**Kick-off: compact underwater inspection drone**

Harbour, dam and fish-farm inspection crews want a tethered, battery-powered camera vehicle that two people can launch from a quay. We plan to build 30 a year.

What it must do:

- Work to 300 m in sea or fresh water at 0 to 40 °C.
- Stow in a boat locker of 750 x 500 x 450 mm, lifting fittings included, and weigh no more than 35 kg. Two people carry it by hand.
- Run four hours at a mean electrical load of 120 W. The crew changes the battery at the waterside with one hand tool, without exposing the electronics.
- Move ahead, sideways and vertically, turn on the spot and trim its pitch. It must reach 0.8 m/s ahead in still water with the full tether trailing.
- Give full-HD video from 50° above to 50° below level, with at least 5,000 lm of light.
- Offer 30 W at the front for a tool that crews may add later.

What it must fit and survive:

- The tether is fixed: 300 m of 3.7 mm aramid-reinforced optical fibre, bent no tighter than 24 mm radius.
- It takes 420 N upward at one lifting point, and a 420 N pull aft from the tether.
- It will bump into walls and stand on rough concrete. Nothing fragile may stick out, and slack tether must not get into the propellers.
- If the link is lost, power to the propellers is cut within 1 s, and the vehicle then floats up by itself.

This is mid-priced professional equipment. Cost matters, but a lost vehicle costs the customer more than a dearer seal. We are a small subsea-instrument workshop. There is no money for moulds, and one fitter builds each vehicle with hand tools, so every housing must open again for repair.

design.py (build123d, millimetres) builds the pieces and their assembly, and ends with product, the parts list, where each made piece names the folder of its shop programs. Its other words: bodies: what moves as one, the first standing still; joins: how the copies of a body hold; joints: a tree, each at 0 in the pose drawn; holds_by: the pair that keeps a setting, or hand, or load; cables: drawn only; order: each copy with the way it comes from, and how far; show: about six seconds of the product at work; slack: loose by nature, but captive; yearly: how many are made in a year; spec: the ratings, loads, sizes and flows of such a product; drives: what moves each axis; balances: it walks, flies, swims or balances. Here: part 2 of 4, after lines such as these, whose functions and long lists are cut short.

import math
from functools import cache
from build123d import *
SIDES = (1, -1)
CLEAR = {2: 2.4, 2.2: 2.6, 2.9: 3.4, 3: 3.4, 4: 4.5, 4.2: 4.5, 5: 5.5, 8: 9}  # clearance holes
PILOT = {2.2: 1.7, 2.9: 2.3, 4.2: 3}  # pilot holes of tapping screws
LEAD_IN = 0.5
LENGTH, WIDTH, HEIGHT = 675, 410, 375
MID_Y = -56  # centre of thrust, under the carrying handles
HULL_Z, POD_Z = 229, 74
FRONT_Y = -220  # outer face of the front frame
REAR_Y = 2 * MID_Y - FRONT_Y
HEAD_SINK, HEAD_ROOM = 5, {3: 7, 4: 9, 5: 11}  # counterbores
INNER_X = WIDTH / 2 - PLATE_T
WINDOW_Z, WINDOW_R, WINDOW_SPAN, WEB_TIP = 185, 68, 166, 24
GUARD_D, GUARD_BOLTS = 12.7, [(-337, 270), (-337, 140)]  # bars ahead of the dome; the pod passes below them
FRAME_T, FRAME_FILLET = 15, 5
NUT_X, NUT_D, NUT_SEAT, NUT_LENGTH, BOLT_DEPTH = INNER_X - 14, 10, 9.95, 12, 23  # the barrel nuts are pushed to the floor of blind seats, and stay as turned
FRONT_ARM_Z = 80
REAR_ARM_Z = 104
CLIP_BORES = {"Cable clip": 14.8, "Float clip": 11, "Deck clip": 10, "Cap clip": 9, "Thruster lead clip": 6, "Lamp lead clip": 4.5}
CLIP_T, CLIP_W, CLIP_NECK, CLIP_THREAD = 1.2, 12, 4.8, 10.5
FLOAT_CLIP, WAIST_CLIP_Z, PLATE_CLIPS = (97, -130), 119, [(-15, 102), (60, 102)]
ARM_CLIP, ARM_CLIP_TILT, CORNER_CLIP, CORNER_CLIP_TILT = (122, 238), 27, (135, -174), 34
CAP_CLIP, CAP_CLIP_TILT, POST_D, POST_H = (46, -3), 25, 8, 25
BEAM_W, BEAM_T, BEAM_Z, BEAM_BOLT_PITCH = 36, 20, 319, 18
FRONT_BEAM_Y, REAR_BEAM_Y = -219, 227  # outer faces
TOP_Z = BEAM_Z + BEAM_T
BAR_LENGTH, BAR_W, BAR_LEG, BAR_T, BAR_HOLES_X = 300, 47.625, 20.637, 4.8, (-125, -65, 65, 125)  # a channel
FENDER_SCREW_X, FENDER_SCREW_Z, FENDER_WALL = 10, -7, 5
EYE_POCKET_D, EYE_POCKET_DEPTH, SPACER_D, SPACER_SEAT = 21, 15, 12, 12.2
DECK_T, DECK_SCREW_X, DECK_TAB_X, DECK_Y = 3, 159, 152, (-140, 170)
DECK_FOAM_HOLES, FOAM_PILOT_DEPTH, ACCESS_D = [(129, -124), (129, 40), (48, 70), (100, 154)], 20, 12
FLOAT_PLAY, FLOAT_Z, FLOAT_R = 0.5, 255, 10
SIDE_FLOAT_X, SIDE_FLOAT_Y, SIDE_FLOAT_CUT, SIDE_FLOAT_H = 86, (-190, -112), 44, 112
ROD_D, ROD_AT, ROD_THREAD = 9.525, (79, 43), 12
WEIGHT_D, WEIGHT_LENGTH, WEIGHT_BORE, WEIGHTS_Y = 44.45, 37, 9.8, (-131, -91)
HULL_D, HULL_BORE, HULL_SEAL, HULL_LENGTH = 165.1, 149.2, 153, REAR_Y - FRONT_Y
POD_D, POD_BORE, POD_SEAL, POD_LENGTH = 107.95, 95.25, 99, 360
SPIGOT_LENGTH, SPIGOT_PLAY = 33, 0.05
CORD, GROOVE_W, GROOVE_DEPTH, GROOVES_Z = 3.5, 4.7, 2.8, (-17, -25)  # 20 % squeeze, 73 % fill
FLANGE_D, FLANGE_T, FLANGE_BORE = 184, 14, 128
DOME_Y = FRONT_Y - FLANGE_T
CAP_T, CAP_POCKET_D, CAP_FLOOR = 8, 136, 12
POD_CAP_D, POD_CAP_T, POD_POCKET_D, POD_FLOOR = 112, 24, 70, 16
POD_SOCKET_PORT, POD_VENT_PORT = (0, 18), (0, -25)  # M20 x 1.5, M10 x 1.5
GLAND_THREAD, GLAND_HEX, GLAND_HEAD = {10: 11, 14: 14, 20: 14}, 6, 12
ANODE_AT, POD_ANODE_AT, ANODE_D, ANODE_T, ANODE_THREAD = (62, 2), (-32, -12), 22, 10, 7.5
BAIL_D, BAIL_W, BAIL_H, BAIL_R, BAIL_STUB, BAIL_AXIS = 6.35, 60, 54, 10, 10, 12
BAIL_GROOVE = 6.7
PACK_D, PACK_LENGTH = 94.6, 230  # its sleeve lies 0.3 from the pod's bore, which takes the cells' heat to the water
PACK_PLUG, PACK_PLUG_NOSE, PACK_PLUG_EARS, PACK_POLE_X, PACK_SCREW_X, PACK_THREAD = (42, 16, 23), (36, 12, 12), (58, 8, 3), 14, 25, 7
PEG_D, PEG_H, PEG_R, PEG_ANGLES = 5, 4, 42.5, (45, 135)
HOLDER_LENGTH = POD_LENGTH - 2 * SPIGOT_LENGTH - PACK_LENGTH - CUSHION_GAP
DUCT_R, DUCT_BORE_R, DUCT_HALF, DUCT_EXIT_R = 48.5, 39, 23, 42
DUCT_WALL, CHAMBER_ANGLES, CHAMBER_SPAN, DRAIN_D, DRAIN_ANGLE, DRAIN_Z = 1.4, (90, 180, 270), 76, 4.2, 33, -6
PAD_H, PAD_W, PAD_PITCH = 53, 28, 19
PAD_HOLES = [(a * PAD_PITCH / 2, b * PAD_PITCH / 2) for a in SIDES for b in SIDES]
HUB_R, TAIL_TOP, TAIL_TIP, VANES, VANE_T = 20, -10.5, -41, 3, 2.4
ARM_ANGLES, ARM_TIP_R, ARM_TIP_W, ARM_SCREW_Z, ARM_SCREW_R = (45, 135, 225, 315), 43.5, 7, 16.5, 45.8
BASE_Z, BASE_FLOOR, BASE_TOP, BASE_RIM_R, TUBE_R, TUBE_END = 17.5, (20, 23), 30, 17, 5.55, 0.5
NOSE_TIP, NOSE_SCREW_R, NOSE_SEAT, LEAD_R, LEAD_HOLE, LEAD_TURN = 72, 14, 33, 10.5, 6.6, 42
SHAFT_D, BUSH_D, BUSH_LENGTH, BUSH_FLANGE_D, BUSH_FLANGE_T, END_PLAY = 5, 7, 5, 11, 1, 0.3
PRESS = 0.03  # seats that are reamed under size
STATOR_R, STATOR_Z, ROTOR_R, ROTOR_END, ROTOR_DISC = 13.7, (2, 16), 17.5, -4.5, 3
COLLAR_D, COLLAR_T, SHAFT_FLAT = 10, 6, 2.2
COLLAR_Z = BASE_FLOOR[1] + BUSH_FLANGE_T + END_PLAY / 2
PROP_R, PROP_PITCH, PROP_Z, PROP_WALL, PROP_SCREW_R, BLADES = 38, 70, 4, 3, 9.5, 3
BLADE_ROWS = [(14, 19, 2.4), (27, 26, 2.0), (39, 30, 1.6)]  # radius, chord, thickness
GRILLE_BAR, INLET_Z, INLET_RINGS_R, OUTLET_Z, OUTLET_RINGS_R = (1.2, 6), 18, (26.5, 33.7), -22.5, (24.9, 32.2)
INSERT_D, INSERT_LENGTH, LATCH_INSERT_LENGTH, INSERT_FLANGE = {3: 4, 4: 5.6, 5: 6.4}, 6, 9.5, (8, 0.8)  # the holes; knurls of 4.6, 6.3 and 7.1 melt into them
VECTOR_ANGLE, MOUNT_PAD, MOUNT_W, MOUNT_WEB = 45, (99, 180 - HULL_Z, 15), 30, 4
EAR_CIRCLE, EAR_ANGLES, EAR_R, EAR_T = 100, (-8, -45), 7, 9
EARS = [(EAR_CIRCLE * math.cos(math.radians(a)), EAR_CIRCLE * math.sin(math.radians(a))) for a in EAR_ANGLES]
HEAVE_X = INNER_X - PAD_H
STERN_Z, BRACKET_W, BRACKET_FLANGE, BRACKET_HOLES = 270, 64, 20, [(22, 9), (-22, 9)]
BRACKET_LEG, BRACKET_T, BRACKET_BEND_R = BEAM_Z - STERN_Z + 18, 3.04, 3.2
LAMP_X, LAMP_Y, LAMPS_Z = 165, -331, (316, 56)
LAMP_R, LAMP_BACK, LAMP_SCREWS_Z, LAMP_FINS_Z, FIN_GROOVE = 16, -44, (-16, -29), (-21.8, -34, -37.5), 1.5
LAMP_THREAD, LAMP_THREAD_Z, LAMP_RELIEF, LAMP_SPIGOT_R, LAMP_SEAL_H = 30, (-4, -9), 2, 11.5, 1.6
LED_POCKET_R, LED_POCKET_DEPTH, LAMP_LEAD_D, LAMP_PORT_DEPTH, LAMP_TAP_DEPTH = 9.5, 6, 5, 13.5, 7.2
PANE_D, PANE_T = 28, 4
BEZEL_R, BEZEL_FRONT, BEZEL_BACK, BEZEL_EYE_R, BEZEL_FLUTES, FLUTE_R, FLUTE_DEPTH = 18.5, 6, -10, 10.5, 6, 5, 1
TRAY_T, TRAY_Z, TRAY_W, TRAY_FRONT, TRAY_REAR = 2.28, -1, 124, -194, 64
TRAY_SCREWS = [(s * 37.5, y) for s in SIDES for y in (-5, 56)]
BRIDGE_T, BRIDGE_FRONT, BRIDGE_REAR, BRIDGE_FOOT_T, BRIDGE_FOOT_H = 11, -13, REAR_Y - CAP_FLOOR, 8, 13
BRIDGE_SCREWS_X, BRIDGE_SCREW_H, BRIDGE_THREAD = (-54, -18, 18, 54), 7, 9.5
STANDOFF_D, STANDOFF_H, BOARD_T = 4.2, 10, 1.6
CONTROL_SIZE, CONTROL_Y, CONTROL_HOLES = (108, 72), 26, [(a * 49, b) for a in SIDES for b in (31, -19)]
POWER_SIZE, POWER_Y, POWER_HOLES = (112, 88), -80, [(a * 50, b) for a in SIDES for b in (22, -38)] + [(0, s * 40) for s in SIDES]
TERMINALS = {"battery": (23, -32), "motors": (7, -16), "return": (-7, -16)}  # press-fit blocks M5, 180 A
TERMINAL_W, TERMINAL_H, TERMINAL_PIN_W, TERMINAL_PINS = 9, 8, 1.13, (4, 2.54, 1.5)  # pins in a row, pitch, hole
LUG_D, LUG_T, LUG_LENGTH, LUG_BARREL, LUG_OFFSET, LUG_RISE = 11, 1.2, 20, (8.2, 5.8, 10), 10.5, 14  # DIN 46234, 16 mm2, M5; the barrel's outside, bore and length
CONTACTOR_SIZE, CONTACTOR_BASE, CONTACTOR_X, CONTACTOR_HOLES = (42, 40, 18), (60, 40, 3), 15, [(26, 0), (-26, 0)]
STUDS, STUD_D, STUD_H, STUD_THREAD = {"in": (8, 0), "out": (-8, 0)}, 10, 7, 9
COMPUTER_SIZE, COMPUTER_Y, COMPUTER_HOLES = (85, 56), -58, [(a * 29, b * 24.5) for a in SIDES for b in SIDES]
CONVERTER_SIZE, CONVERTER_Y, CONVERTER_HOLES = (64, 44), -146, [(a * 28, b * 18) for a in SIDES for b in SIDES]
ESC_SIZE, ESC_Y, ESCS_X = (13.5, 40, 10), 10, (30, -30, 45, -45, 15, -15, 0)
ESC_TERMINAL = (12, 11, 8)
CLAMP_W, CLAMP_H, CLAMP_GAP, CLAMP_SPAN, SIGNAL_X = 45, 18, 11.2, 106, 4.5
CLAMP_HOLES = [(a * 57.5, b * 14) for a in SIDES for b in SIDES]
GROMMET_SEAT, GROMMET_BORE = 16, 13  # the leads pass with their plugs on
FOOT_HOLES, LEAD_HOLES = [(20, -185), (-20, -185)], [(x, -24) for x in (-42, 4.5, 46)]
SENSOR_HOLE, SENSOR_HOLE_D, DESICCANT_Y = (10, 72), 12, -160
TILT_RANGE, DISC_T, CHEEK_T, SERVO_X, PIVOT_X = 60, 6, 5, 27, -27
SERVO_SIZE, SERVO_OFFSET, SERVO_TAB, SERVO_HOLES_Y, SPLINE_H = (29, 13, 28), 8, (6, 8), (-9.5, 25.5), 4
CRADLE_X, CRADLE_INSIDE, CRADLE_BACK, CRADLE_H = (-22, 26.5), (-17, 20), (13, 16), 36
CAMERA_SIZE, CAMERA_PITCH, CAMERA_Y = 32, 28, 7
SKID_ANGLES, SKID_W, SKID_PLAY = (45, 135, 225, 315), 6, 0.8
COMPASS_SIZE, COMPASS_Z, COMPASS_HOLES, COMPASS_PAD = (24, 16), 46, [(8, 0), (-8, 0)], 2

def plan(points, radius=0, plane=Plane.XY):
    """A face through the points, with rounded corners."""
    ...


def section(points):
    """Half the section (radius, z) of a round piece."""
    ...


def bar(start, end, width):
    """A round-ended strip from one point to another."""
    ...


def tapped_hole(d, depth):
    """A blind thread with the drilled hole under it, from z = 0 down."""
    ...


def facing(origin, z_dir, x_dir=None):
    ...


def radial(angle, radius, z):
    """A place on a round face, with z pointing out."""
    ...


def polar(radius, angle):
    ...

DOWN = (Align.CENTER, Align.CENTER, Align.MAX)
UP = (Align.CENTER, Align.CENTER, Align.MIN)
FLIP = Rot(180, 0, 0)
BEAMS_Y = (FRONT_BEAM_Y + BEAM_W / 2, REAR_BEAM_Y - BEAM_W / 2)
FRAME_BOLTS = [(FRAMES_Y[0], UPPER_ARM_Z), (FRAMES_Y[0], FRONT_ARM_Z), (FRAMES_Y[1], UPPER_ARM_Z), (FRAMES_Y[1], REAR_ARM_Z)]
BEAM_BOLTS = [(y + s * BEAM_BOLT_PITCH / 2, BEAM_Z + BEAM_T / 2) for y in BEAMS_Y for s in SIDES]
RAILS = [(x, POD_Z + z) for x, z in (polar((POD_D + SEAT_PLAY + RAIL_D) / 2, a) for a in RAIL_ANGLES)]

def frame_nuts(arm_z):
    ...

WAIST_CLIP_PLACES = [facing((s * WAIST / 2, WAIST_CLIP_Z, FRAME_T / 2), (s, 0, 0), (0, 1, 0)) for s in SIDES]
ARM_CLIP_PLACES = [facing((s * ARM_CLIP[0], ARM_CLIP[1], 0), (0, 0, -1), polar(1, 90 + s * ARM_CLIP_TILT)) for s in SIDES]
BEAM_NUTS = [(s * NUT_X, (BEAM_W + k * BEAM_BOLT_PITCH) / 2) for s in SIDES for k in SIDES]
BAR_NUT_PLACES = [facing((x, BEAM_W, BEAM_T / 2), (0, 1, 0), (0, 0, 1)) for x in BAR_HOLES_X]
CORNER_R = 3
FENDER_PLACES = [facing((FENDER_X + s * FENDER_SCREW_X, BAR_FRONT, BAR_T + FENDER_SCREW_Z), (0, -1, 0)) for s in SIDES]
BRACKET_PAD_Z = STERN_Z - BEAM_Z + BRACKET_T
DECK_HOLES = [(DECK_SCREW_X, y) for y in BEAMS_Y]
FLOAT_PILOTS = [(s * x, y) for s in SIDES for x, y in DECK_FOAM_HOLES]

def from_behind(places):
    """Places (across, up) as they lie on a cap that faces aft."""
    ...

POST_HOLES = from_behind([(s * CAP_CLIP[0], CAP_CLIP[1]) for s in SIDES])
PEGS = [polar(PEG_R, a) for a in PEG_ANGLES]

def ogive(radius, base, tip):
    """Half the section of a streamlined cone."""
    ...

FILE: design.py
def grille_face(rings, start, end, spokes):
    """Rings and spokes across a thruster's mouth, which keep fingers and slack tether from the blades."""
    width = GRILLE_BAR[0]
    with BuildSketch() as face:
        for r in reversed(rings):
            Circle(r + width / 2)
            Circle(r - width / 2, mode=Mode.SUBTRACT)
        with PolarLocations(start, spokes):
            Rectangle(end - start, width, align=(Align.MIN, Align.CENTER))
    return face.sketch


PAD_FACE = facing((PAD_H, 0, 0), (1, 0, 0), (0, 1, 0))
PAD_PLACES = [PAD_FACE * Pos(a, b) for a, b in PAD_HOLES]


def make_duct():
    with BuildPart() as duct:
        with BuildSketch(Plane.XZ) as foil:
            with BuildLine():
                Polyline((DUCT_EXIT_R, -DUCT_HALF), (DUCT_BORE_R, -DUCT_HALF), (DUCT_BORE_R, 11))
                Bezier((DUCT_BORE_R, 11), (DUCT_BORE_R, 17), (42, DUCT_HALF), (45.5, DUCT_HALF))
                Bezier((45.5, DUCT_HALF), (47.5, DUCT_HALF), (DUCT_R, 19), (DUCT_R, 14))
                Bezier((DUCT_R, 14), (DUCT_R, 2), (46, -12), (DUCT_EXIT_R, -DUCT_HALF))
            make_face()
        revolve(axis=Axis.Z)
        with BuildSketch(Plane.XZ, mode=Mode.PRIVATE) as core:
            add(foil.sketch_local)
            offset(amount=-DUCT_WALL, kind=Kind.INTERSECTION)
        for angle in CHAMBER_ANGLES:  # flooded chambers between the arms, each with two drain holes
            revolve(Rot(0, 0, angle - CHAMBER_SPAN / 2) * core.sketch, Axis.Z, CHAMBER_SPAN, mode=Mode.SUBTRACT)
            with Locations(*[radial(angle + s * DRAIN_ANGLE, DUCT_BORE_R, DRAIN_Z) for s in SIDES]):
                Cylinder(DRAIN_D / 2, 4 * DUCT_WALL, mode=Mode.SUBTRACT)
        revolve(ogive(HUB_R - 1, TAIL_TOP, TAIL_TIP), Axis.Z)
        for k in range(VANES):
            with BuildSketch(Plane(radial(60 + 360 * k / VANES, 12, -16.5))):
                SlotOverall(10, VANE_T)
            extrude(amount=DUCT_BORE_R - 11)
        with BuildSketch(Plane(PAD_FACE)):
            RectangleRounded(PAD_W, PAD_W, 4.5)
        extrude(amount=DUCT_BORE_R + 1 - PAD_H)
        extrude(Pos(0, 0, OUTLET_Z) * grille_face(OUTLET_RINGS_R, HUB_R - 5, DUCT_BORE_R + 1, 8), GRILLE_BAR[1], dir=(0, 0, 1))
        revolve(ogive(HUB_R - 1 - DUCT_WALL, TAIL_TOP, TAIL_TIP + DUCT_WALL), Axis.Z, mode=Mode.SUBTRACT)
        with Locations(*PAD_PLACES):
            Cylinder(INSERT_D[3] / 2, INSERT_LENGTH + 2, align=DOWN, mode=Mode.SUBTRACT)
        with Locations(*[Rot(0, 0, a) * Pos(ARM_TIP_R + 0.1, 0, ARM_SCREW_Z - 4) for a in ARM_ANGLES]):  # recesses for the base's arms
            Box(8, ARM_TIP_W + 0.5, 15, align=(Align.MAX, Align.CENTER, Align.MIN), mode=Mode.SUBTRACT)
        with Locations(*[radial(a, ARM_SCREW_R, ARM_SCREW_Z) for a in ARM_ANGLES]):
            Cylinder(2.4, 5, align=UP, mode=Mode.SUBTRACT)
            Cylinder(CLEAR[2.2] / 2, 4, align=DOWN, mode=Mode.SUBTRACT)
    return duct.part


NOSE_HOLES = [(0, s * NOSE_SCREW_R) for s in SIDES]
NOSE_BOSS_R = 3.3


def make_motor_base():
    low, high = BASE_FLOOR
    with BuildPart() as base:
        revolve(section([((BUSH_D - PRESS) / 2, TUBE_END), (TUBE_R - 0.4, TUBE_END), (TUBE_R, TUBE_END + 0.4), (TUBE_R, STATOR_Z[1]), (TUBE_R + 1.2, STATOR_Z[1]), (TUBE_R + 1.2, low),
                         (BASE_RIM_R, low), (BASE_RIM_R, BASE_Z), (HUB_R, BASE_Z), (HUB_R, BASE_TOP), (BASE_RIM_R, BASE_TOP), (BASE_RIM_R, high), ((BUSH_D - PRESS) / 2, high)]), Axis.Z)
        for angle in ARM_ANGLES:
            for r, z, chord in ((BASE_RIM_R + 1, 24.2, 10.6), (ARM_TIP_R - 7, ARM_SCREW_Z + 0.2, 7)):  # foil-shaped arm
                with BuildSketch(Plane(radial(angle, r, z))):
                    Ellipse(chord / 2, 2.2)
            loft()
        with Locations(*[radial(a, ARM_TIP_R, ARM_SCREW_Z) for a in ARM_ANGLES]):
            Box(8, ARM_TIP_W, 8.5, align=DOWN)
            Cylinder(PILOT[2.2] / 2, 8, align=DOWN, mode=Mode.SUBTRACT)
        with Locations(*[(x, y, BASE_TOP) for x, y in NOSE_HOLES]):
            Cylinder(NOSE_BOSS_R, BASE_TOP - high, align=DOWN)
            Cylinder(PILOT[2.2] / 2, 8, align=DOWN, mode=Mode.SUBTRACT)
        with Locations((LEAD_R, 0)):
            Hole(LEAD_HOLE / 2)
        extrude(Pos(0, 0, INLET_Z) * grille_face(INLET_RINGS_R, HUB_R - 1, DUCT_BORE_R - 0.5, 4), GRILLE_BAR[1], dir=(0, 0, 1))
        with Locations(radial(180, HUB_R, COLLAR_Z + COLLAR_T / 2 - 0.3)):  # the key reaches the collar's screw here
            Cylinder(1.7, 8, mode=Mode.SUBTRACT)
    return base.part


def make_nose_cone():
    with BuildPart() as nose:
        revolve(ogive(HUB_R, BASE_TOP, NOSE_TIP), Axis.Z)
        with BuildSketch(Plane.XY.offset(BASE_TOP)):  # pilot in the base's rim
            Circle(BASE_RIM_R - 0.25)
            Circle(BASE_RIM_R - 2, mode=Mode.SUBTRACT)
            Rectangle(2 * NOSE_BOSS_R + 1, 2 * HUB_R, mode=Mode.SUBTRACT)
        extrude(amount=-1.2)
        with Locations((0, 0, BASE_TOP)):
            Cylinder(6, 3, align=UP, mode=Mode.SUBTRACT)
        with BuildLine(Plane.XZ) as channel:
            FilletPolyline((LEAD_R, BASE_Z), (LEAD_R, LEAD_TURN), (LEAD_R + HUB_R, LEAD_TURN + HUB_R), radius=20)
        with BuildSketch(Plane.XY.offset(BASE_Z)):
            with Locations((LEAD_R, 0)):
                Circle(LEAD_HOLE / 2)
        sweep(path=channel.line, mode=Mode.SUBTRACT)
        with Locations(*[(x, y, NOSE_TIP) for x, y in NOSE_HOLES]):
            CounterBoreHole(CLEAR[2.2] / 2, 2.4, NOSE_TIP - NOSE_SEAT)
    return nose.part


PROP_HOLES = [(s * PROP_SCREW_R, 0) for s in SIDES]
VENT_HOLES = [(0, s * PROP_SCREW_R) for s in SIDES]


def propeller(hand):
    """Three blades of constant pitch on a hub that slips over the rotor; hand 1 is right-handed."""
    with BuildPart() as blade:
        for r, chord, t in BLADE_ROWS:
            with BuildSketch(Plane.YZ.offset(r)):
                with Locations((0, PROP_Z)):
                    SlotOverall(chord, t, rotation=hand * math.degrees(math.atan(PROP_PITCH / (2 * math.pi * r))))
        loft()
        Cylinder(PROP_R, 2 * DUCT_HALF, mode=Mode.INTERSECT)
    with BuildPart() as prop:
        with Locations((0, 0, ROTOR_END - PROP_WALL)):
            Cylinder(HUB_R, BASE_Z - 1 - ROTOR_END + PROP_WALL, align=UP)
        with PolarLocations(0, BLADES):
            add(blade.part)
        with Locations((0, 0, ROTOR_END)):
            Cylinder(ROTOR_R + 0.25, 2 * DUCT_HALF, align=UP, mode=Mode.SUBTRACT)
        with Locations(*PROP_HOLES):
            Hole(CLEAR[3] / 2)
        with Locations(*VENT_HOLES):
            Hole(2.5)
    return prop.part


def make_right_propeller():
    return propeller(1)


def make_left_propeller():
    return propeller(-1)


def vectored(side):
    """A level thruster's place, from the housing's axis on a frame's outer face."""
    across, along = polar(1, VECTOR_ANGLE)
    to_pad = Vector(-side * across, 0, -along)
    return facing(Vector(side * MOUNT_PAD[0], *MOUNT_PAD[1:]) - PAD_H * to_pad, (side * along, 0, -across), to_pad)


def make_right_thruster_mount():
    x, y, z = MOUNT_PAD
    with BuildPart() as mount:
        with BuildSketch(Plane.XZ.offset(-y)):
            Polygon((x + z - 3, 0), (x + z - 3, 3), (x - 11, z + 11), (x - 17, z + 11), (x - 17, 0), align=None)
        extrude(amount=MOUNT_W / 2, both=True)
        for ear in EARS:
            extrude(bar(ear, (x - 3, y - 4), 2 * EAR_R), EAR_T)
        Cylinder(FLANGE_D / 2 + 0.7, 4 * z, mode=Mode.SUBTRACT)
        with Locations(*EARS):
            Hole(INSERT_D[4] / 2)
        with Locations(*[vectored(1) * p * Pos(0, 0, MOUNT_WEB) for p in PAD_PLACES]):
            Cylinder(3.3, 40, align=UP, mode=Mode.SUBTRACT)
            Cylinder(CLEAR[3] / 2, 2 * MOUNT_WEB, align=DOWN, mode=Mode.SUBTRACT)
    return mount.part


def make_left_thruster_mount():
    with BuildPart() as mount:
        add(make_right_thruster_mount())
        mirror(about=Plane.YZ, mode=Mode.REPLACE)
    return mount.part


# Lamp
LAMP_NOSE_R = PANE_D / 2
LAMP_SHOULDER = LAMP_THREAD_Z[1] - LAMP_RELIEF
LAMP_NOSE = [(LAMP_SPIGOT_R, 0), (LAMP_SPIGOT_R, -LAMP_SEAL_H), (LAMP_NOSE_R, -LAMP_SEAL_H), (LAMP_NOSE_R, LAMP_THREAD_Z[0] + 1), (LAMP_THREAD / 2, LAMP_THREAD_Z[0]),
             (LAMP_THREAD / 2, LAMP_SHOULDER), (LAMP_R, LAMP_SHOULDER)]
LAMP_TAIL = [(LAMP_R, LAMP_BACK + 3), (LAMP_R - 4, LAMP_BACK)]
LAMP_GROOVES = [(LAMP_THREAD_Z[1], LAMP_RELIEF, LAMP_NOSE_R), *[(z, FIN_GROOVE, LAMP_R - FIN_GROOVE) for z in LAMP_FINS_Z]]  # z, width, root radius


def make_lamp_body():
    with BuildPart() as body:
        revolve(section([(0, 0), *LAMP_NOSE, *LAMP_TAIL, (0, LAMP_BACK)]), Axis.Z)
        for z, width, root in LAMP_GROOVES:
            revolve(section([(root, z), (BEZEL_R, z), (BEZEL_R, z - width), (root, z - width)]), Axis.Z, mode=Mode.SUBTRACT)
        CounterBoreHole(LAMP_LEAD_D / 2, LED_POCKET_R, LED_POCKET_DEPTH)
        with Locations(Pos(0, 0, LAMP_BACK) * FLIP):
            add(tapped_hole(10, LAMP_PORT_DEPTH), mode=Mode.SUBTRACT)
        with Locations(*[radial(0, LAMP_R, z) for z in LAMP_SCREWS_Z]):
            add(tapped_hole(4, LAMP_TAP_DEPTH), mode=Mode.SUBTRACT)
    return body.part


BEZEL_POCKET_R = PANE_D / 2 + 0.25
BEZEL_RELIEF = (LAMP_THREAD_Z[0] + LAMP_RELIEF, LAMP_THREAD / 2 + 0.3)  # z, radius
BEZEL_FLUTE_PLACES = [polar(BEZEL_R + FLUTE_R - FLUTE_DEPTH, 30 + 360 * k / BEZEL_FLUTES) for k in range(BEZEL_FLUTES)]
BEZEL_FLUTE_LENGTH = 9


def make_lamp_bezel():
    z, r = BEZEL_RELIEF
    with BuildPart() as bezel:
        revolve(section([(BEZEL_EYE_R, PANE_T), (BEZEL_EYE_R, BEZEL_FRONT - 1), (BEZEL_EYE_R + 1, BEZEL_FRONT), (BEZEL_R - 1, BEZEL_FRONT), (BEZEL_R, BEZEL_FRONT - 1),
                         (BEZEL_R, BEZEL_BACK + LEAD_IN), (BEZEL_R - LEAD_IN, BEZEL_BACK), (LAMP_THREAD / 2, BEZEL_BACK), (LAMP_THREAD / 2, LAMP_THREAD_Z[0]),
                         (r, LAMP_THREAD_Z[0]), (r, z), (BEZEL_POCKET_R, z), (BEZEL_POCKET_R, PANE_T)]), Axis.Z)
        with Locations(*[(x, y, BEZEL_FRONT) for x, y in BEZEL_FLUTE_PLACES]):
            Cylinder(FLUTE_R, BEZEL_FLUTE_LENGTH, align=DOWN, mode=Mode.SUBTRACT)
    return bezel.part


def make_lamp_saddle():
    with BuildPart() as saddle:
        with BuildSketch(Plane.YZ.offset(INNER_X - LAMP_X)):
            with Locations((0, sum(LAMP_SCREWS_Z) / 2)):
                RectangleRounded(20, 22, 3)
        extrude(amount=-9)
        Cylinder(LAMP_R, -4 * LAMP_BACK, mode=Mode.SUBTRACT)
        with Locations(*[radial(0, LAMP_R, z) for z in LAMP_SCREWS_Z]):
            Hole(CLEAR[4] / 2)
    return saddle.part


# Tray and camera
def shifted(holes, y):
    return [(a, y + b) for a, b in holes]


TOP_STANDOFFS = shifted(CONTROL_HOLES, CONTROL_Y) + shifted(COMPUTER_HOLES, COMPUTER_Y) + shifted(CONVERTER_HOLES, CONVERTER_Y)
UNDER_STANDOFFS = shifted(POWER_HOLES, POWER_Y)
TRAY_HOLES = {STANDOFF_D: TOP_STANDOFFS + UNDER_STANDOFFS, CLEAR[3]: FOOT_HOLES, CLEAR[4]: TRAY_SCREWS, GROMMET_SEAT: LEAD_HOLES}
BRIDGE_THREADS = {3: shifted(CLAMP_HOLES, ESC_Y), 4: TRAY_SCREWS}
BRIDGE_FOOT_PLACES = [facing((x, BRIDGE_REAR - BRIDGE_FOOT_T, BRIDGE_SCREW_H), (0, -1, 0)) for x in BRIDGE_SCREWS_X]
CONTACTOR_SCREWS = [(CONTACTOR_X + x, y) for x, y in CONTACTOR_HOLES]


def strip(front, rear, radius=0):
    """A face as wide as the tray."""
    return plan([(-TRAY_W / 2, front), (TRAY_W / 2, front), (TRAY_W / 2, rear), (-TRAY_W / 2, rear)], radius)


def make_tray():
    """Carries the boards."""
    with BuildPart() as tray:
        extrude(strip(TRAY_FRONT, TRAY_REAR, CORNER_R), TRAY_T, dir=(0, 0, 1))
        for d, places in TRAY_HOLES.items():
            with Locations(*places):
                Hole(d / 2)
    return tray.part


def make_heat_bridge():
    """Carries the tray, and leads the heat of controllers and contactor into the rear cap, where its foot lies on thermal grease. z = 0 is the tray's underside."""
    with BuildPart() as bridge:
        extrude(strip(BRIDGE_FRONT, BRIDGE_REAR), BRIDGE_T, dir=(0, 0, -1))
        extrude(strip(BRIDGE_REAR - BRIDGE_FOOT_T, BRIDGE_REAR), BRIDGE_FOOT_H, dir=(0, 0, 1))
        with Locations(SENSOR_HOLE):
            Hole(SENSOR_HOLE_D / 2)
        chamfer(bridge.edges().filter_by(GeomType.CIRCLE), 2 * LEAD_IN)
        for d, places in BRIDGE_THREADS.items():
            with Locations(*places):
                Hole(d / 2)  # tapped
        with Locations(*BRIDGE_FOOT_PLACES):
            Hole(CLEAR[4] / 2, BRIDGE_FOOT_T)
    return bridge.part


def make_controller_clamp():
    """Presses the seven motor controllers on the heat bridge through a gap pad, and carries the contactor; its feet, at z = 0, lie on thermal grease."""
    with BuildPart() as clamp:
        Box(TRAY_W, CLAMP_W, CLAMP_H, align=DOWN)
        Box(CLAMP_SPAN, CLAMP_W, CLAMP_GAP, align=DOWN, mode=Mode.SUBTRACT)
        with Locations(*CLAMP_HOLES):
            Hole(CLEAR[3] / 2)
        with Locations(*CONTACTOR_SCREWS):
            Hole(1.5)  # tapped M3
    return clamp.part


def board(size, holes):
    with BuildPart() as laminate:
        with BuildSketch():
            RectangleRounded(*size, CORNER_R)
            with Locations(*holes):
                Circle(1.6, mode=Mode.SUBTRACT)
        extrude(amount=BOARD_T)
    return laminate.part


def make_control_board():
    return board(CONTROL_SIZE, CONTROL_HOLES)


def make_power_board():
    count, pitch, hole = TERMINAL_PINS
    with BuildPart() as power:
        add(board(POWER_SIZE, POWER_HOLES))
        with Locations(*from_behind(TERMINALS.values())), GridLocations(pitch, pitch, count, count):
            Hole(hole / 2)
    return power.part


DISC_Y = TRAY_FRONT - DOME_Y
SERVO_FACE = SERVO_X + SERVO_TAB[1]
CAMERA_LEAD_Z, SERVO_LEAD = 22, (SERVO_X + 21, 12)
SKID = [(FLANGE_BORE / 2 - 1, -1), (FLANGE_BORE / 2 - 1, 9), (HULL_BORE / 2 - SKID_PLAY, 24), (HULL_BORE / 2 - SKID_PLAY, 32), (66, 32), (52, -1)]  # radius, and how far behind the mask
COMPASS = facing((0, DISC_Y + COMPASS_PAD, COMPASS_Z), (0, 1, 0), (1, 0, 0))


def make_camera_mount():
    """A black mask that steadies the tray in the dome flange, with two cheeks for the cradle. Four skids ride up into the tube and lead the mask to its bore."""
    with BuildPart() as mount:
        with BuildSketch(Plane.XZ.offset(-DISC_Y)):
            Circle(FLANGE_BORE / 2 - 0.4)
        extrude(amount=DISC_T)
        chamfer(mount.edges().filter_by(GeomType.CIRCLE), 1)
        for angle in SKID_ANGLES:
            extrude(Rot(0, angle, 0) * Pos(0, DISC_Y) * plan(SKID), SKID_W / 2, both=True)
        with Locations(COMPASS):
            Box(*COMPASS_SIZE, COMPASS_PAD, align=DOWN)
            with Locations(*COMPASS_HOLES):
                Cylinder(PILOT[2.2] / 2, DISC_T, align=DOWN, mode=Mode.SUBTRACT)
        with Locations((0, DISC_Y, TRAY_Z + TRAY_T)):
            Box(56, 15, 9, align=(Align.CENTER, Align.MIN, Align.MIN))
        with BuildSketch(Plane.YZ.offset(SERVO_FACE)):
            with Locations((DISC_Y - 1, 0)):
                RectangleRounded(DISC_Y + 13, 22, 3, align=(Align.MAX, Align.CENTER))
            with Locations((SERVO_OFFSET, 0)):
                Rectangle(SERVO_SIZE[0] + 0.6, SERVO_SIZE[1] + 0.6, mode=Mode.SUBTRACT)
            with Locations(*[(y, 0) for y in SERVO_HOLES_Y]):
                Circle(PILOT[2.2] / 2, mode=Mode.SUBTRACT)
        extrude(amount=CHEEK_T)
        with BuildSketch(Plane.YZ.offset(PIVOT_X)):
            Circle(6.5)
            Polygon((0, 6.5), (0, -6.5), (DISC_Y - 1, -13), (DISC_Y - 1, 13), align=None)
            Circle((BUSH_D - PRESS) / 2, mode=Mode.SUBTRACT)
            with Locations((SERVO_HOLES_Y[1], 0)):
                Circle(3.5, mode=Mode.SUBTRACT)  # the driver reaches the servo's screw here
        extrude(amount=-CHEEK_T)
        with Locations(*[Pos(x, y - DOME_Y, TRAY_Z + TRAY_T) for x, y in FOOT_HOLES]):
            Cylinder(PILOT[2.9] / 2, 9, align=UP, mode=Mode.SUBTRACT)
        with BuildSketch(Plane.XZ.offset(-DISC_Y)):
            with Locations((0, CAMERA_LEAD_Z)):
                Circle(10)
            with Locations(SERVO_LEAD):
                Circle(6)
        extrude(amount=DISC_T, mode=Mode.SUBTRACT)
    return mount.part


CAMERA_HOLES = [(a * CAMERA_PITCH / 2, b * CAMERA_PITCH / 2) for a in SIDES for b in SIDES]


def make_camera_cradle():
    inner, outer = CRADLE_BACK
    with BuildPart() as cradle:
        with Locations((CRADLE_X[0], inner, 0)):
            Box(CRADLE_X[1] - CRADLE_X[0], outer - inner, CRADLE_H, align=(Align.MIN, Align.MIN, Align.CENTER))
        for x, inside in zip(CRADLE_X, CRADLE_INSIDE):
            with BuildSketch(Plane.YZ.offset(x)):
                Circle(6.5)
                Polygon((0, 6.5), (0, -6.5), (outer, -11), (outer, 11), align=None)
            extrude(amount=inside - x)
        with Locations(*[facing((x, CAMERA_Y + BOARD_T, z), (0, 1, 0)) for x, z in CAMERA_HOLES]):
            Cylinder(2.6, outer - CAMERA_Y - BOARD_T, align=UP)
            Hole(PILOT[2.2] / 2)
        with Locations(facing((0, outer, 0), (0, 1, 0))):
            Hole(7)
        with Locations(facing((CRADLE_X[1], 0, 0), (1, 0, 0))):  # socket for the servo's spline
            CounterBoreHole(CLEAR[2] / 2, SHAFT_D / 2 - PRESS, CRADLE_X[1] - SERVO_X + SPLINE_H, 10)
        with Locations(facing((CRADLE_X[0], 0, 0), (-1, 0, 0))):
            Hole((SHAFT_D - PRESS) / 2, 10)
    return cradle.part


# Bought parts
def screw(kind, d, length):
    """ISO 4762 cap, ISO 7380 button, ISO 10642 countersunk and ISO 4026 set screws; ISO 7049 tapping screws."""
    r = d / 2
    tip = [(0, -length), (0.76 * r, -length), (r, 0.24 * r - length)]
    if kind == "cap":
        head, key = {2: 1.9, 3: 2.75, 4: 3.5, 5: 4.25}[d], {2: 1.5, 3: 2.5, 4: 3, 5: 4}[d]
        outline = [*tip, (r, 0), (head, 0), (head, 0.9 * d), (head - 0.1 * d, d), (0, d)]
    elif kind == "button":
        head, key = {3: (2.85, 2), 4: (3.8, 2.5), 5: (4.75, 3), 8: (7, 5)}[d]
        outline = [*tip, (r, 0), (head, 0), (head, 0.08 * d), (0.9 * head, 0.24 * d), (0.7 * head, 0.43 * d), (0.4 * d, 0.55 * d), (0, 0.55 * d)]
    elif kind == "countersunk":
        key, outline = 2.5, [*tip, (r, -0.62 * d), (1.12 * d, 0), (0, 0)]
    elif kind == "set":
        key, outline = r, [*tip, (r, 0), (0, 0)]
    else:
        head, key = 0.95 * d, 0.5 * d
        outline = [(0, -length), (0.2 * r, -length), (r, 0.8 * d - length), (r, 0), (head, 0), (head, 0.48 * d), (0.63 * d, 0.83 * d), (0, 0.83 * d)]
    with BuildPart() as part:
        revolve(section(outline), Axis.Z)
        with BuildSketch(Plane.XY.offset(outline[-1][1])):
            if kind == "tapping":
                Rectangle(2 * key, 0.2 * d)
                Rectangle(0.2 * d, 2 * key)
            else:
                RegularPolygon(key / 2, 6, major_radius=False)
        extrude(amount=-0.35 * d, mode=Mode.SUBTRACT)
    return part.part


def sleeve(outer, bore, z0, z1):
    with BuildPart() as part:
        revolve(section([(bore / 2, z0), (outer / 2, z0), (outer / 2, z1), (bore / 2, z1)]), Axis.Z)
    return part.part


def o_ring(bore, cord):
    with BuildPart() as ring:
        Torus((bore + cord) / 2, cord / 2)
    return ring.part


def make_barrel_nut():
    with BuildPart() as nut:
        Cylinder(NUT_D / 2, NUT_LENGTH)
        with Locations((0, 0, NUT_LENGTH / 2)):
            Box(NUT_D, 1.2, 1.5, align=DOWN, mode=Mode.SUBTRACT)
        with Locations(Rot(0, 90, 0)):
            Hole(2.5)
    return nut.part


def nut(d, flats, height, collar=0):
    """A hexagon nut; a lock nut has a collar round its nylon insert."""
    with BuildPart() as part:
        with BuildSketch():
            RegularPolygon(flats / 2, 6, major_radius=False)
        extrude(amount=height)
        if collar:
            Cylinder(0.45 * flats, height + collar, align=UP)
        Hole(d / 2)
    return part.part


EYE_Z, EYE_LENGTH, EYE_D, EYE_T, EYE_HOLE = 16, 40, 18, 9, 8  # DIN 444 LB, M8 x 40, threaded up to its eye and standing on a thin nut
EYE_WASHER_T = 1.6


def make_eye_bolt():
    with BuildPart() as bolt:
        with Locations((0, 0, EYE_Z)):
            Cylinder(4, EYE_LENGTH, align=DOWN)
            Cylinder(EYE_D / 2, EYE_T, rotation=(0, 90, 0))
            Cylinder(EYE_HOLE / 2, EYE_T, rotation=(0, 90, 0), mode=Mode.SUBTRACT)
    return bolt.part


RING_Z, RING_BORE_D, RING_WIRE, RING_COLLAR = 18, 20, 8, (20, 8)  # DIN 582, M8


def make_tether_eye():
    """The ring lies in the plane of the tether's pull."""
    with BuildPart() as eye:
        revolve(section([(0, 0), (RING_COLLAR[0] / 2, 0), (RING_COLLAR[0] / 2, 3), (7, RING_COLLAR[1]), (0, RING_COLLAR[1])]), Axis.Z)
        with Locations(Pos(0, 0, RING_Z) * Rot(0, 90, 0)):
            Torus((RING_BORE_D + RING_WIRE) / 2, RING_WIRE / 2)
        Cylinder(4, RING_Z, align=UP, mode=Mode.SUBTRACT)
    return eye.part


SHACKLE_JAW, SHACKLE_WIRE, SHACKLE_EYE_R, SHACKLE_HOLE = 12, 6, 6.8, 6.3
SHACKLE_W = SHACKLE_JAW + 2 * SHACKLE_WIRE
BOLT_LENGTH, BOLT_FLATS, BOLT_HEAD, BOLT_THREAD, SPLIT_PIN_D, SPLIT_PIN_AT = 36, 10, 4, 14, 1.6, 32.5
TETHER_D, TETHER_BEND = 3.7, 6.5  # the fibre is bent no tighter than so many diameters
FORK_THROAT, FORK_END, STOP_D, STOP_END, BOOT_END, TAIL_Z, TAIL_ANGLE = 15, 21, 16, 52, 104, 40, 40


def tail_point(length):
    """A point on the tether's slack tail, which leaves the termination sideways."""
    along, aside = polar(length, TAIL_ANGLE)
    return -aside, 0, TAIL_Z - along


def make_tether_stop():
    """Grips the tether's aramid. Its fork swivels in the rear eye, so that it lies in line with the pull; z runs aft from the pin."""
    with BuildPart() as stop:
        Box(SHACKLE_W, 2 * SHACKLE_EYE_R, FORK_END, align=UP)
        Cylinder(SHACKLE_EYE_R, SHACKLE_W, rotation=(0, 90, 0))
        Box(SHACKLE_JAW, STOP_D, 2 * FORK_THROAT, mode=Mode.SUBTRACT)
        Cylinder(SHACKLE_HOLE / 2, SHACKLE_W, rotation=(0, 90, 0), mode=Mode.SUBTRACT)
        with Locations((0, 0, FORK_END)):
            Cylinder(STOP_D / 2, STOP_END - FORK_END, align=UP)
        with BuildLine() as way_out:
            FilletPolyline((0, 0, BOOT_END), (0, 0, TAIL_Z), tail_point(30), radius=TETHER_BEND * TETHER_D)
        with BuildSketch(Plane.XY.offset(BOOT_END)):
            Circle(TETHER_D / 2 + 0.1)
        sweep(path=way_out.line, mode=Mode.SUBTRACT)
    return stop.part


def make_tether_boot():
    """The termination's bend restrictor, on the side of the working tether."""
    bore = TETHER_D / 2 + 0.1
    with BuildPart() as boot:
        revolve(section([(bore, STOP_END), (STOP_D / 2 - 1, STOP_END), (STOP_D / 2 - 1, STOP_END + 6), (bore + 1, BOOT_END), (bore, BOOT_END)]), Axis.Z)
    return boot.part


def clip_axis(name):
    """How far the middle of a clip's loop lies from its screw, and above its seat."""
    rise = CLIP_BORES[name] / 2 + CLIP_T
    return rise + CLIP_NECK, rise


def cable_clip(name):
    """Its tab lies on z = 0, and its loop along y."""
    reach, rise = clip_axis(name)
    with BuildPart() as clip:
        with BuildSketch(Plane.XZ):
            with Locations((reach, 0)):
                Rectangle(reach + CLIP_NECK, CLIP_T, align=(Align.MAX, Align.MIN))
            with Locations((reach, rise)):
                Circle(rise - 0.1)
                Circle(CLIP_BORES[name] / 2, mode=Mode.SUBTRACT)
        extrude(amount=CLIP_W / 2, both=True)
        Hole(CLEAR[4] / 2)
    return clip.part


def make_latch_insert():
    with BuildPart() as insert:
        add(sleeve(INSERT_FLANGE[0], 5, 0, INSERT_FLANGE[1]))
        add(sleeve(INSERT_D[5], 5, -LATCH_INSERT_LENGTH, 0))
    return insert.part

def make_shackle():
    """A bow shackle about its pin, which lies along x."""
    x = (SHACKLE_JAW + SHACKLE_WIRE) / 2
    with BuildPart() as bow:
        with Locations(Pos(0, 0, 17) * Rot(90, 0, 0)):
            Torus(14, SHACKLE_WIRE / 2 - 0.4)
        Box(SHACKLE_JAW, 20, 22, mode=Mode.SUBTRACT)
        with Locations(*[facing((s * x, 0, 0), (1, 0, 0)) for s in SIDES]):
            Cylinder(SHACKLE_EYE_R, SHACKLE_WIRE)
        Cylinder(SHACKLE_HOLE / 2, 2 * SHACKLE_W, rotation=(0, 90, 0), mode=Mode.SUBTRACT)
    return bow.part


def make_shackle_pin():
    """A bolt with a plain shank in the eye, and a cross hole behind its nut."""
    with BuildPart() as pin:
        with BuildSketch():
            RegularPolygon(BOLT_FLATS / 2, 6, major_radius=False)
        extrude(amount=BOLT_HEAD)
        Cylinder(3, BOLT_LENGTH, align=DOWN)
        chamfer(pin.edges().group_by(Axis.Z)[0], LEAD_IN)
        with Locations(radial(0, 0, -SPLIT_PIN_AT)):
            Hole(SPLIT_PIN_D / 2)
    return pin.part


def make_split_pin():
    """Lies along x, with its legs opened."""
    wire = SPLIT_PIN_D - 0.2
    with BuildPart() as pin:
        Cylinder(wire / 2, 8, rotation=(0, 90, 0))
        with Locations((5, 0)):
            Cylinder(SPLIT_PIN_D, SPLIT_PIN_D)
            Hole(wire / 2)
        with Locations((-3.8, 0)):
            Box(wire / 2, 8, SPLIT_PIN_D)
    return pin.part


def gland(thread, bore, head=GLAND_HEAD):
    """A bulkhead fitting with a face seal under its hexagon."""
    flats = {10: 16, 14: 19, 20: 27}[thread]
    with BuildPart() as fitting:
        with BuildSketch():
            RegularPolygon(flats / 2, 6, major_radius=False, rotation=30)
        extrude(amount=GLAND_HEX)
        Cylinder(flats / 2 - 1.5, head, align=UP)
        chamfer(fitting.edges().group_by(Axis.Z)[-1], 1)
        Cylinder(thread / 2, GLAND_THREAD[thread], align=DOWN)
        if bore:
            Hole(bore / 2)
    return fitting.part


SOCKET_H, PLUG_Z, TAIL_X = 20, (GLAND_HEAD, 40), 5.5
POD_COUPLING, TETHER_COUPLING = 24, 14  # threads of the locking sleeves


def bulkhead_socket(thread, coupling):
    with BuildPart() as socket:
        add(gland(thread, 0))
        with Locations((0, 0, PLUG_Z[0])):
            Cylinder(coupling / 2, SOCKET_H - PLUG_Z[0], align=UP)
    return socket.part


def cable_plug(coupling, d, tail_d):
    with BuildPart() as plug:
        revolve(section([(coupling / 2, PLUG_Z[0]), (d / 2, PLUG_Z[0]), (d / 2, 28), (tail_d / 2, PLUG_Z[1]), (0, PLUG_Z[1]), (0, SOCKET_H), (coupling / 2, SOCKET_H)]), Axis.Z)
    return plug.part


SOCKET_AT, SOCKET_FOOT = (-16, 12, 9), 2


def make_accessory_socket():
    with BuildPart() as socket:
        with BuildSketch():
            with Locations((-9, 0)):
                RectangleRounded(30, 20, 3)
        extrude(amount=SOCKET_FOOT)
        with Locations(facing(SOCKET_AT, (0, 1, 0))):
            Cylinder(8.5, 52)
        Hole(CLEAR[5] / 2)
    return socket.part


PACK_SCREWS = [(s * PACK_SCREW_X, 0) for s in SIDES]


def plug_nose(play=0.0):
    """One corner is cut off, as the key."""
    x, y, key = PACK_PLUG_NOSE[0] / 2 + play, PACK_PLUG_NOSE[1] / 2 + play, 4
    return plan([(-x, -y), (x, -y), (x, y - key), (x - key, y), (-x, y)])


def make_battery_pack():
    """Three rings of 21700 cells, potted against an aluminium sleeve, with protection board, fuse and both conductors in the middle. z = 0 is its rear face."""
    with BuildPart() as pack:
        Cylinder(PACK_D / 2, PACK_LENGTH, align=DOWN)
        chamfer(pack.edges().filter_by(GeomType.CIRCLE), 2 * LEAD_IN)
        with Locations(*PEGS):
            Hole(PEG_D / 2 + 0.3, PEG_H + 1)
        extrude(Pos(*POD_SOCKET_PORT) * plug_nose(0.15), PACK_PLUG_NOSE[2] + 0.5, dir=(0, 0, -1), mode=Mode.SUBTRACT)
        with Locations(*shifted(PACK_SCREWS, POD_SOCKET_PORT[1])):
            Hole(1.5, PACK_THREAD)
    return pack.part


def make_pack_plug():
    with BuildPart() as plug:
        Box(*PACK_PLUG, align=UP)
        fillet(plug.edges().filter_by(Axis.Z), CORNER_R)
        Box(*PACK_PLUG_EARS, align=UP)
        extrude(plug_nose(), PACK_PLUG_NOSE[2], dir=(0, 0, -1))
        with Locations(*PACK_SCREWS):
            Hole(CLEAR[3] / 2)
    return plug.part


def make_stator():
    with BuildPart() as stator:
        with BuildSketch(Plane.XY.offset(STATOR_Z[0])):
            Circle(STATOR_R)
            with PolarLocations(STATOR_R, 9, 20):
                Rectangle(9, 1.4, mode=Mode.SUBTRACT)
            Circle(TUBE_R + 0.1, mode=Mode.SUBTRACT)
        extrude(amount=STATOR_Z[1] - STATOR_Z[0])
    return stator.part


def make_rotor():
    floor = ROTOR_END + ROTOR_DISC
    thrust = TUBE_END - BUSH_FLANGE_T - END_PLAY / 2
    with BuildPart() as rotor:
        revolve(section([(0, ROTOR_END), (ROTOR_R, ROTOR_END), (ROTOR_R, STATOR_Z[1]), (ROTOR_R - 1.5, STATOR_Z[1]), (ROTOR_R - 1.5, floor), (5, floor), (5, thrust),
                         (SHAFT_D / 2, thrust), (SHAFT_D / 2, BASE_TOP + 0.5), (SHAFT_D / 2 - LEAD_IN, BASE_TOP + 1), (0, BASE_TOP + 1)]), Axis.Z)
        with BuildSketch(Plane.XY.offset(STATOR_Z[0])):  # twelve magnets
            Circle(ROTOR_R - 1)
            Circle(STATOR_R + 0.6, mode=Mode.SUBTRACT)
            with PolarLocations(STATOR_R + 1, 12):
                Rectangle(5, 1.5, mode=Mode.SUBTRACT)
        extrude(amount=STATOR_Z[1] - STATOR_Z[0])
        with Locations((-SHAFT_FLAT, 0, COLLAR_Z + 0.5)):
            Box(2, SHAFT_D, 10, align=(Align.MAX, Align.CENTER, Align.MIN), mode=Mode.SUBTRACT)
        for places, d in ((PROP_HOLES, 3), (VENT_HOLES, 5)):
            with Locations(*places):
                Hole(d / 2)
    return rotor.part


def make_bush():
    with BuildPart() as bush:
        add(sleeve(BUSH_FLANGE_D, SHAFT_D + 0.06, 0, BUSH_FLANGE_T))
        add(sleeve(BUSH_D, SHAFT_D + 0.06, BUSH_FLANGE_T - BUSH_LENGTH, 0))
    return bush.part


def make_collar():
    with BuildPart() as collar:
        add(sleeve(COLLAR_D, SHAFT_D + 0.04, 0, COLLAR_T))
        with Locations(radial(180, 0, COLLAR_T / 2)):
            Cylinder(1.5, COLLAR_D, align=UP, mode=Mode.SUBTRACT)
    return collar.part


def make_grommet():
    r, bore = GROMMET_SEAT / 2, GROMMET_BORE / 2
    with BuildPart() as grommet:
        revolve(section([(bore, -1), (r + 1.2, -1), (r + 1.2, 0), (r, 0), (r, TRAY_T), (r + 1.2, TRAY_T), (r + 1.2, TRAY_T + 1), (bore, TRAY_T + 1)]), Axis.Z)
    return grommet.part


PIVOT_LENGTH = 16


def make_pivot_pin():
    """A ground dowel: tight in the cradle, running in the sleeve bearing."""
    with BuildPart() as pin:
        Cylinder(SHAFT_D / 2, PIVOT_LENGTH, align=UP)
        chamfer(pin.edges().filter_by(GeomType.CIRCLE), LEAD_IN)
    return pin.part


def block(x, y, z):
    with BuildPart() as part:
        Box(x, y, z, align=UP)
        fillet(part.edges().filter_by(Axis.Y), min(x, z) / 6)
    return part.part


def make_motor_controller():
    """The motor's three cores end in the screw terminals at its rear."""
    with BuildPart() as controller:
        add(block(*ESC_SIZE))
        with Locations((0, -ESC_SIZE[1] / 2, 0)):
            Box(*ESC_TERMINAL, align=(Align.CENTER, Align.MAX, Align.MIN))
        with Locations(*[(k * ESC_TERMINAL[0] / 3, 4 - ESC_SIZE[1] / 2 - ESC_TERMINAL[1], ESC_TERMINAL[2]) for k in (-1, 0, 1)]):
            Hole(1.4, 1.5)
    return controller.part


def make_contactor():
    """Its base plate hangs under z = 0, with the two tapped terminals downward."""
    with BuildPart() as contactor:
        Box(*CONTACTOR_SIZE, align=DOWN)
        Box(*CONTACTOR_BASE, align=DOWN)
        with Locations(*[Pos(x, y, -CONTACTOR_SIZE[2] - STUD_H) * FLIP for x, y in STUDS.values()]):
            Cylinder(STUD_D / 2, STUD_H, align=DOWN)
            Hole(2.5, STUD_THREAD)
        with Locations(*CONTACTOR_HOLES):
            Hole(CLEAR[3] / 2)
    return contactor.part


def make_board_terminal():
    """The corners of its square pins cut into the holes' plating."""
    count, pitch, _ = TERMINAL_PINS
    with BuildPart() as terminal:
        Box(TERMINAL_W, TERMINAL_W, TERMINAL_H, align=UP)
        with Locations((0, 0, TERMINAL_H)):
            Hole(2.5, TERMINAL_H - 0.5)
        with GridLocations(pitch, pitch, count, count):
            Box(TERMINAL_PIN_W, TERMINAL_PIN_W, 2 * BOARD_T, align=DOWN)
    return terminal.part


LUG_AXIS = LUG_BARREL[0] / 2 + 0.1


def ring_lug(angled):
    """Its ring lies on z = 0. The barrel lies along x, or stands up beside the screw."""
    outer, bore, length = LUG_BARREL
    mouth = Pos(LUG_OFFSET, 0, LUG_RISE) if angled else facing((LUG_LENGTH, 0, LUG_AXIS), (1, 0, 0))
    root = LUG_OFFSET + outer / 2 - 1 if angled else LUG_LENGTH - length + 1
    with BuildPart() as lug:
        Cylinder(LUG_D / 2, LUG_T, align=UP)
        Box(root, bore, LUG_T, align=(Align.MIN, Align.CENTER, Align.MIN))
        Hole(2.65)
        if angled:
            with Locations((root, 0)):
                Box(LUG_T, bore, LUG_RISE - length + 1, align=(Align.MAX, Align.CENTER, Align.MIN))
        with Locations(mouth):
            Cylinder(outer / 2, length, align=DOWN)
            Cylinder(bore / 2, length - 2, align=DOWN, mode=Mode.SUBTRACT)
    return lug.part


def make_pane():
    with BuildPart() as pane:
        Cylinder(PANE_D / 2, PANE_T, align=UP)
    return pane.part


def make_led_module():
    with BuildPart() as led:
        revolve(section([(0, 0), (LED_POCKET_R - 0.5, 0), (LED_POCKET_R - 0.5, 5), (8, 5), (4, 2), (3, 2), (2.2, 3.8), (0, 4.6)]), Axis.Z)
    return led.part


def module(size, holes, parts):
    """A bought board with its larger parts: x, y, length, width, height."""
    with BuildPart() as unit:
        add(board(size, holes))
        for x, y, length, width, height in parts:
            with Locations((x, y, BOARD_T)):
                Box(length, width, height, align=UP)
    return unit.part


def make_camera():
    """Looks along z."""
    with BuildPart() as camera:
        Box(CAMERA_SIZE, CAMERA_SIZE, BOARD_T, align=DOWN)
        Box(17, 17, 9, align=UP)
        revolve(section([(0, 9), (7, 9), (7, 18), (10, 20), (10, 28), (8.5, 28), (7.5, 26), (4, 27.2), (0, 27.6)]), Axis.Z)
        with Locations(*CAMERA_HOLES):
            Hole(1.2)
    return camera.part


def make_servo_case():
    """The output stands along z, the case lies along x."""
    with BuildPart() as case:
        with Locations((SERVO_OFFSET, 0)):
            Box(*SERVO_SIZE, align=DOWN)
        with Locations((SERVO_OFFSET, 0, -SERVO_TAB[0])):
            Box(SERVO_SIZE[0] + 11, SERVO_SIZE[1], SERVO_TAB[1] - SERVO_TAB[0], align=DOWN)
        with Locations(*[(y, 0) for y in SERVO_HOLES_Y]):
            Hole(1.2)
        Hole(SHAFT_D / 2 + 0.03, 6)
    return case.part


def make_servo_output():
    with BuildPart() as output:
        with Locations((0, 0, SPLINE_H)):
            Cylinder(SHAFT_D / 2, SPLINE_H + 6, align=DOWN)
            Hole(1, 5)
    return output.part


# Places
PLATES = [facing((s * INNER_X, 0, 0), (s, 0, 0), (0, s, 0)) for s in SIDES]
FORE, AFT = facing((0, FRONT_Y, 0), (0, -1, 0), (1, 0, 0)), facing((0, REAR_Y, 0), (0, 1, 0), (-1, 0, 0))
FRAMES = [face * Pos(0, 0, -FRAME_T) for face in (FORE, AFT)]
HULL_ENDS = [face * Pos(0, HULL_Z) for face in (FORE, AFT)]
POD_ENDS = [FORE * Pos(0, POD_Z), AFT * Pos(0, POD_Z, POD_LENGTH - HULL_LENGTH)]
HULL_TUBE, POD_TUBE = (facing((0, FRONT_Y, z), (0, 1, 0), (0, 0, 1)) for z in (HULL_Z, POD_Z))
BEAMS = [Pos(0, FRONT_BEAM_Y, BEAM_Z), Pos(0, REAR_BEAM_Y, BEAM_Z) * Rot(0, 0, 180)]
EYES = [beam * Pos(0, BEAM_W / 2, BEAM_T + BAR_T) for beam in BEAMS]
UNDER_EYES = [beam * Pos(0, BEAM_W / 2, EYE_POCKET_DEPTH - EYE_WASHER_T) for beam in BEAMS]
SHACKLE = EYES[0] * Pos(0, 0, EYE_Z + (EYE_HOLE - SHACKLE_WIRE) / 2)
BRACKET = BEAMS[1] * Pos(0, BEAM_W - BRACKET_FLANGE, -BRACKET_T)
MOUNTS = [(HULL_ENDS[0], 1), (HULL_ENDS[0], -1), (HULL_ENDS[1], -1), (HULL_ENDS[1], 1)]
THRUSTERS = [*[end * vectored(side) for end, side in MOUNTS],
             *[facing((s * HEAVE_X, MID_Y, WINDOW_Z), (0, 0, -1), (s, 0, 0)) for s in SIDES],
             BRACKET * facing((0, -BRACKET_BEND_R - BRACKET_T - PAD_H, BRACKET_PAD_Z), (0, 0, -1), (0, 1, 0))]
AXES = ["front port thruster", "front starboard thruster", "rear port thruster", "rear starboard thruster", "port heave thruster", "starboard heave thruster", "stern thruster"]
RIGHT_HANDED, LEFT_HANDED = (0, 3, 4, 6), (1, 2, 5)
LAMPS = [facing((s * LAMP_X, LAMP_Y, z), (0, -1, 0), (s, 0, 0)) for z in LAMPS_Z for s in SIDES]
WEIGHTS = [facing((s * ROD_AT[0], y, ROD_AT[1]), (0, 1, 0), (s, 0, 0)) for s in SIDES for y in WEIGHTS_Y]
CAP_FACE = HULL_ENDS[1] * Pos(0, 0, CAP_T)
POD_FACE, POD_BACK = POD_ENDS[0] * Pos(0, 0, POD_CAP_T), POD_ENDS[1] * Pos(0, 0, CAP_T)
PACK = POD_ENDS[1] * Pos(0, 0, -SPIGOT_LENGTH - HOLDER_LENGTH)
PACK_SOCKET = PACK * Pos(*POD_SOCKET_PORT)
BAIL = POD_FACE * Pos(0, BAIL_AXIS, BAIL_GROOVE / 2)
LATCHES = [POD_ENDS[0] * Rot(0, 0, a) for a in (0, 180)]
TRAY = Pos(0, 0, HULL_Z + TRAY_Z)
ABOVE, BELOW = TRAY * Pos(0, 0, STANDOFF_H), TRAY * Pos(0, 0, TRAY_T - STANDOFF_H) * Rot(0, 180, 0)
CENTRE = Pos(0, DOME_Y, HULL_Z)
SERVO = CENTRE * facing((SERVO_X, 0, 0), (-1, 0, 0), (0, 1, 0))
CAMERA = CENTRE * facing((0, CAMERA_Y, 0), (0, -1, 0), (1, 0, 0))
ACCESSORY = BEAMS[0] * Pos(BAR_HOLES_X[0], BEAM_W / 2, BEAM_T + BAR_T)
CLAMP = TRAY * Pos(0, ESC_Y, -BRIDGE_T)
CONTACTOR = CLAMP * Pos(CONTACTOR_X, 0, -CLAMP_H)
TERMINAL_PLACES = {name: BELOW * Pos(-x, POWER_Y + y, BOARD_T) * Rot(0, 0, 90) for name, (x, y) in TERMINALS.items()}
STUD_PLACES = {name: CONTACTOR * facing((x, y, -CONTACTOR_SIZE[2] - STUD_H), (0, 0, -1), (0, -1, 0)) for name, (x, y) in STUDS.items()}
STUD_LUGS = {"motors": STUD_PLACES["out"], "battery": STUD_PLACES["in"], "pack": STUD_PLACES["in"] * Pos(0, 0, LUG_T) * Rot(0, 0, 180)}
POSTS = [CAP_FACE * Pos(x, y) * Rot(0, 0, 90 + s * (90 - CAP_CLIP_TILT)) for s, (x, y) in zip(SIDES, POST_HOLES)]
CLIPS = {
    "Cable clip": [FRAMES[1] * place for place in reversed(WAIST_CLIP_PLACES)],
    "Float clip": [facing((s * FLOAT_CLIP[0], FLOAT_CLIP[1], FLOAT_Z - SIDE_FLOAT_H), (0, 0, -1), (-s, 0, 0)) for s in SIDES],
    "Deck clip": [Pos(-x, y, TOP_Z + DECK_T) * Rot(0, 0, 180) for x, y in DECK_FOAM_HOLES[:2]],
    "Cap clip": [post * Pos(0, 0, POST_H) for post in POSTS],
    "Thruster lead clip": [facing((s * INNER_X, y, z), (-s, 0, 0), (0, 0, 1)) for s in SIDES for y, z in PLATE_CLIPS]
                          + [facing((s * CORNER_CLIP[0], CORNER_CLIP[1], FLOAT_Z - SIDE_FLOAT_H), (0, 0, -1), polar(1, -90 - s * CORNER_CLIP_TILT)) for s in SIDES],
    "Lamp lead clip": [FRAMES[0] * place for place in ARM_CLIP_PLACES],
}
TETHER_STOP = facing((0, BEAMS_Y[1] + (RING_BORE_D - SHACKLE_WIRE) / 2, TOP_Z + BAR_T + RING_Z), (0, 1, 0), (-1, 0, 0))
SHACKLE_PINS = [fork * facing((s * SHACKLE_W / 2, 0, 0), (s, 0, 0), (0, 1, 0)) for fork, s in zip((SHACKLE, TETHER_STOP), SIDES)]
ANODES = [CAP_FACE * Pos(*ANODE_AT), POD_BACK * Pos(*POD_ANODE_AT)]


def each(bases, *places):
    return [base * place for base in bases for place in places]


def ports(*places):
    return [CAP_FACE * Pos(x, y) for x, y in from_behind(places)]


def outside(holes):
    """Screw places in the counterbores of both side plates."""
    return [facing((s * (WIDTH / 2 - HEAD_SINK), y, z), (s, 0, 0)) for s in SIDES for y, z in holes]


RING_PLACES = [Pos(0, 0, z - GROOVE_W / 2) for z in GROOVES_Z]
AT = {
    "Port side plate": PLATES[:1],
    "Starboard side plate": PLATES[1:],
    "Front frame": FRAMES[:1],
    "Rear frame": FRAMES[1:],
    "Top beam": BEAMS,
    "Crossbar": each(BEAMS, Pos(0, 0, BEAM_T)),
    "Socket fender": each(BEAMS[:1], Pos(0, 0, BEAM_T)),
    "Fender screw": each(BEAMS[:1], *[Pos(0, 0, BEAM_T) * place * Pos(0, 0, FENDER_WALL) for place in FENDER_PLACES]),
    "Deck plate": [Pos(0, 0, TOP_Z), Pos(0, 0, TOP_Z + DECK_T) * Rot(0, 180, 0)],
    "Main float": [Pos(0, 0, FLOAT_Z)],
    "Side float": [Pos(0, 0, FLOAT_Z - SIDE_FLOAT_H), Pos(0, 0, FLOAT_Z) * Rot(0, 180, 0)],
    "Stern bracket": [BRACKET],
    "Ballast rod": [facing((s * ROD_AT[0], FRONT_Y + FRAME_T, ROD_AT[1]), (0, 1, 0)) for s in SIDES],
    "Pod rail": [facing((x, MID_Y, z), (0, 1, 0)) for x, z in RAILS],
    "Trim weight": WEIGHTS,
    "Weight set screw": each(WEIGHTS, radial(0, ROD_D / 2 + 16, 0)),
    "Rod screw": each((FORE, AFT), *[Pos(s * ROD_AT[0], ROD_AT[1]) for s in SIDES]) + outside(GUARD_BOLTS),
    "Guard bar": [facing((-INNER_X, y, z), (1, 0, 0)) for y, z in GUARD_BOLTS],
    "Barrel nut": [*[FORE * Pos(x, z, along - FRAME_T / 2) for along, low in ((0, FRONT_ARM_Z), (FRAME_T - HULL_LENGTH, REAR_ARM_Z)) for x, z in frame_nuts(low)],
                   *each(BEAMS, *[Pos(x, y, BEAM_T / 2) for x, y in BEAM_NUTS]), *each(BEAMS, *[place * Pos(0, 0, -BEAM_W / 2) for place in BAR_NUT_PLACES])],
    "Frame screw": outside(FRAME_BOLTS) + outside(BEAM_BOLTS),
    "Crossbar screw": [beam * Pos(x, BEAM_W / 2, BEAM_T + BAR_T + SOCKET_FOOT * (beam is BEAMS[0] and x == BAR_HOLES_X[0])) for beam in BEAMS for x in BAR_HOLES_X],
    "Deck screw": [Pos(s * x, y, TOP_Z + DECK_T) for s in SIDES for x, y in DECK_HOLES],
    "Foam screw": [Pos(x, y, TOP_Z + DECK_T + CLIP_T * ((-x, y) in DECK_FOAM_HOLES[:2])) for x, y in FLOAT_PILOTS] + each(CLIPS["Float clip"] + CLIPS["Thruster lead clip"][4:], Pos(0, 0, CLIP_T)),
    **CLIPS,
    "Clip screw": each(CLIPS["Lamp lead clip"] + CLIPS["Cable clip"] + CLIPS["Thruster lead clip"][:4], Pos(0, 0, CLIP_T)),
    "Clip post": POSTS,
    "Post screw": each(CLIPS["Cap clip"], Pos(0, 0, CLIP_T)),
    "Tether stop": [TETHER_STOP],
    "Tether boot": [TETHER_STOP],
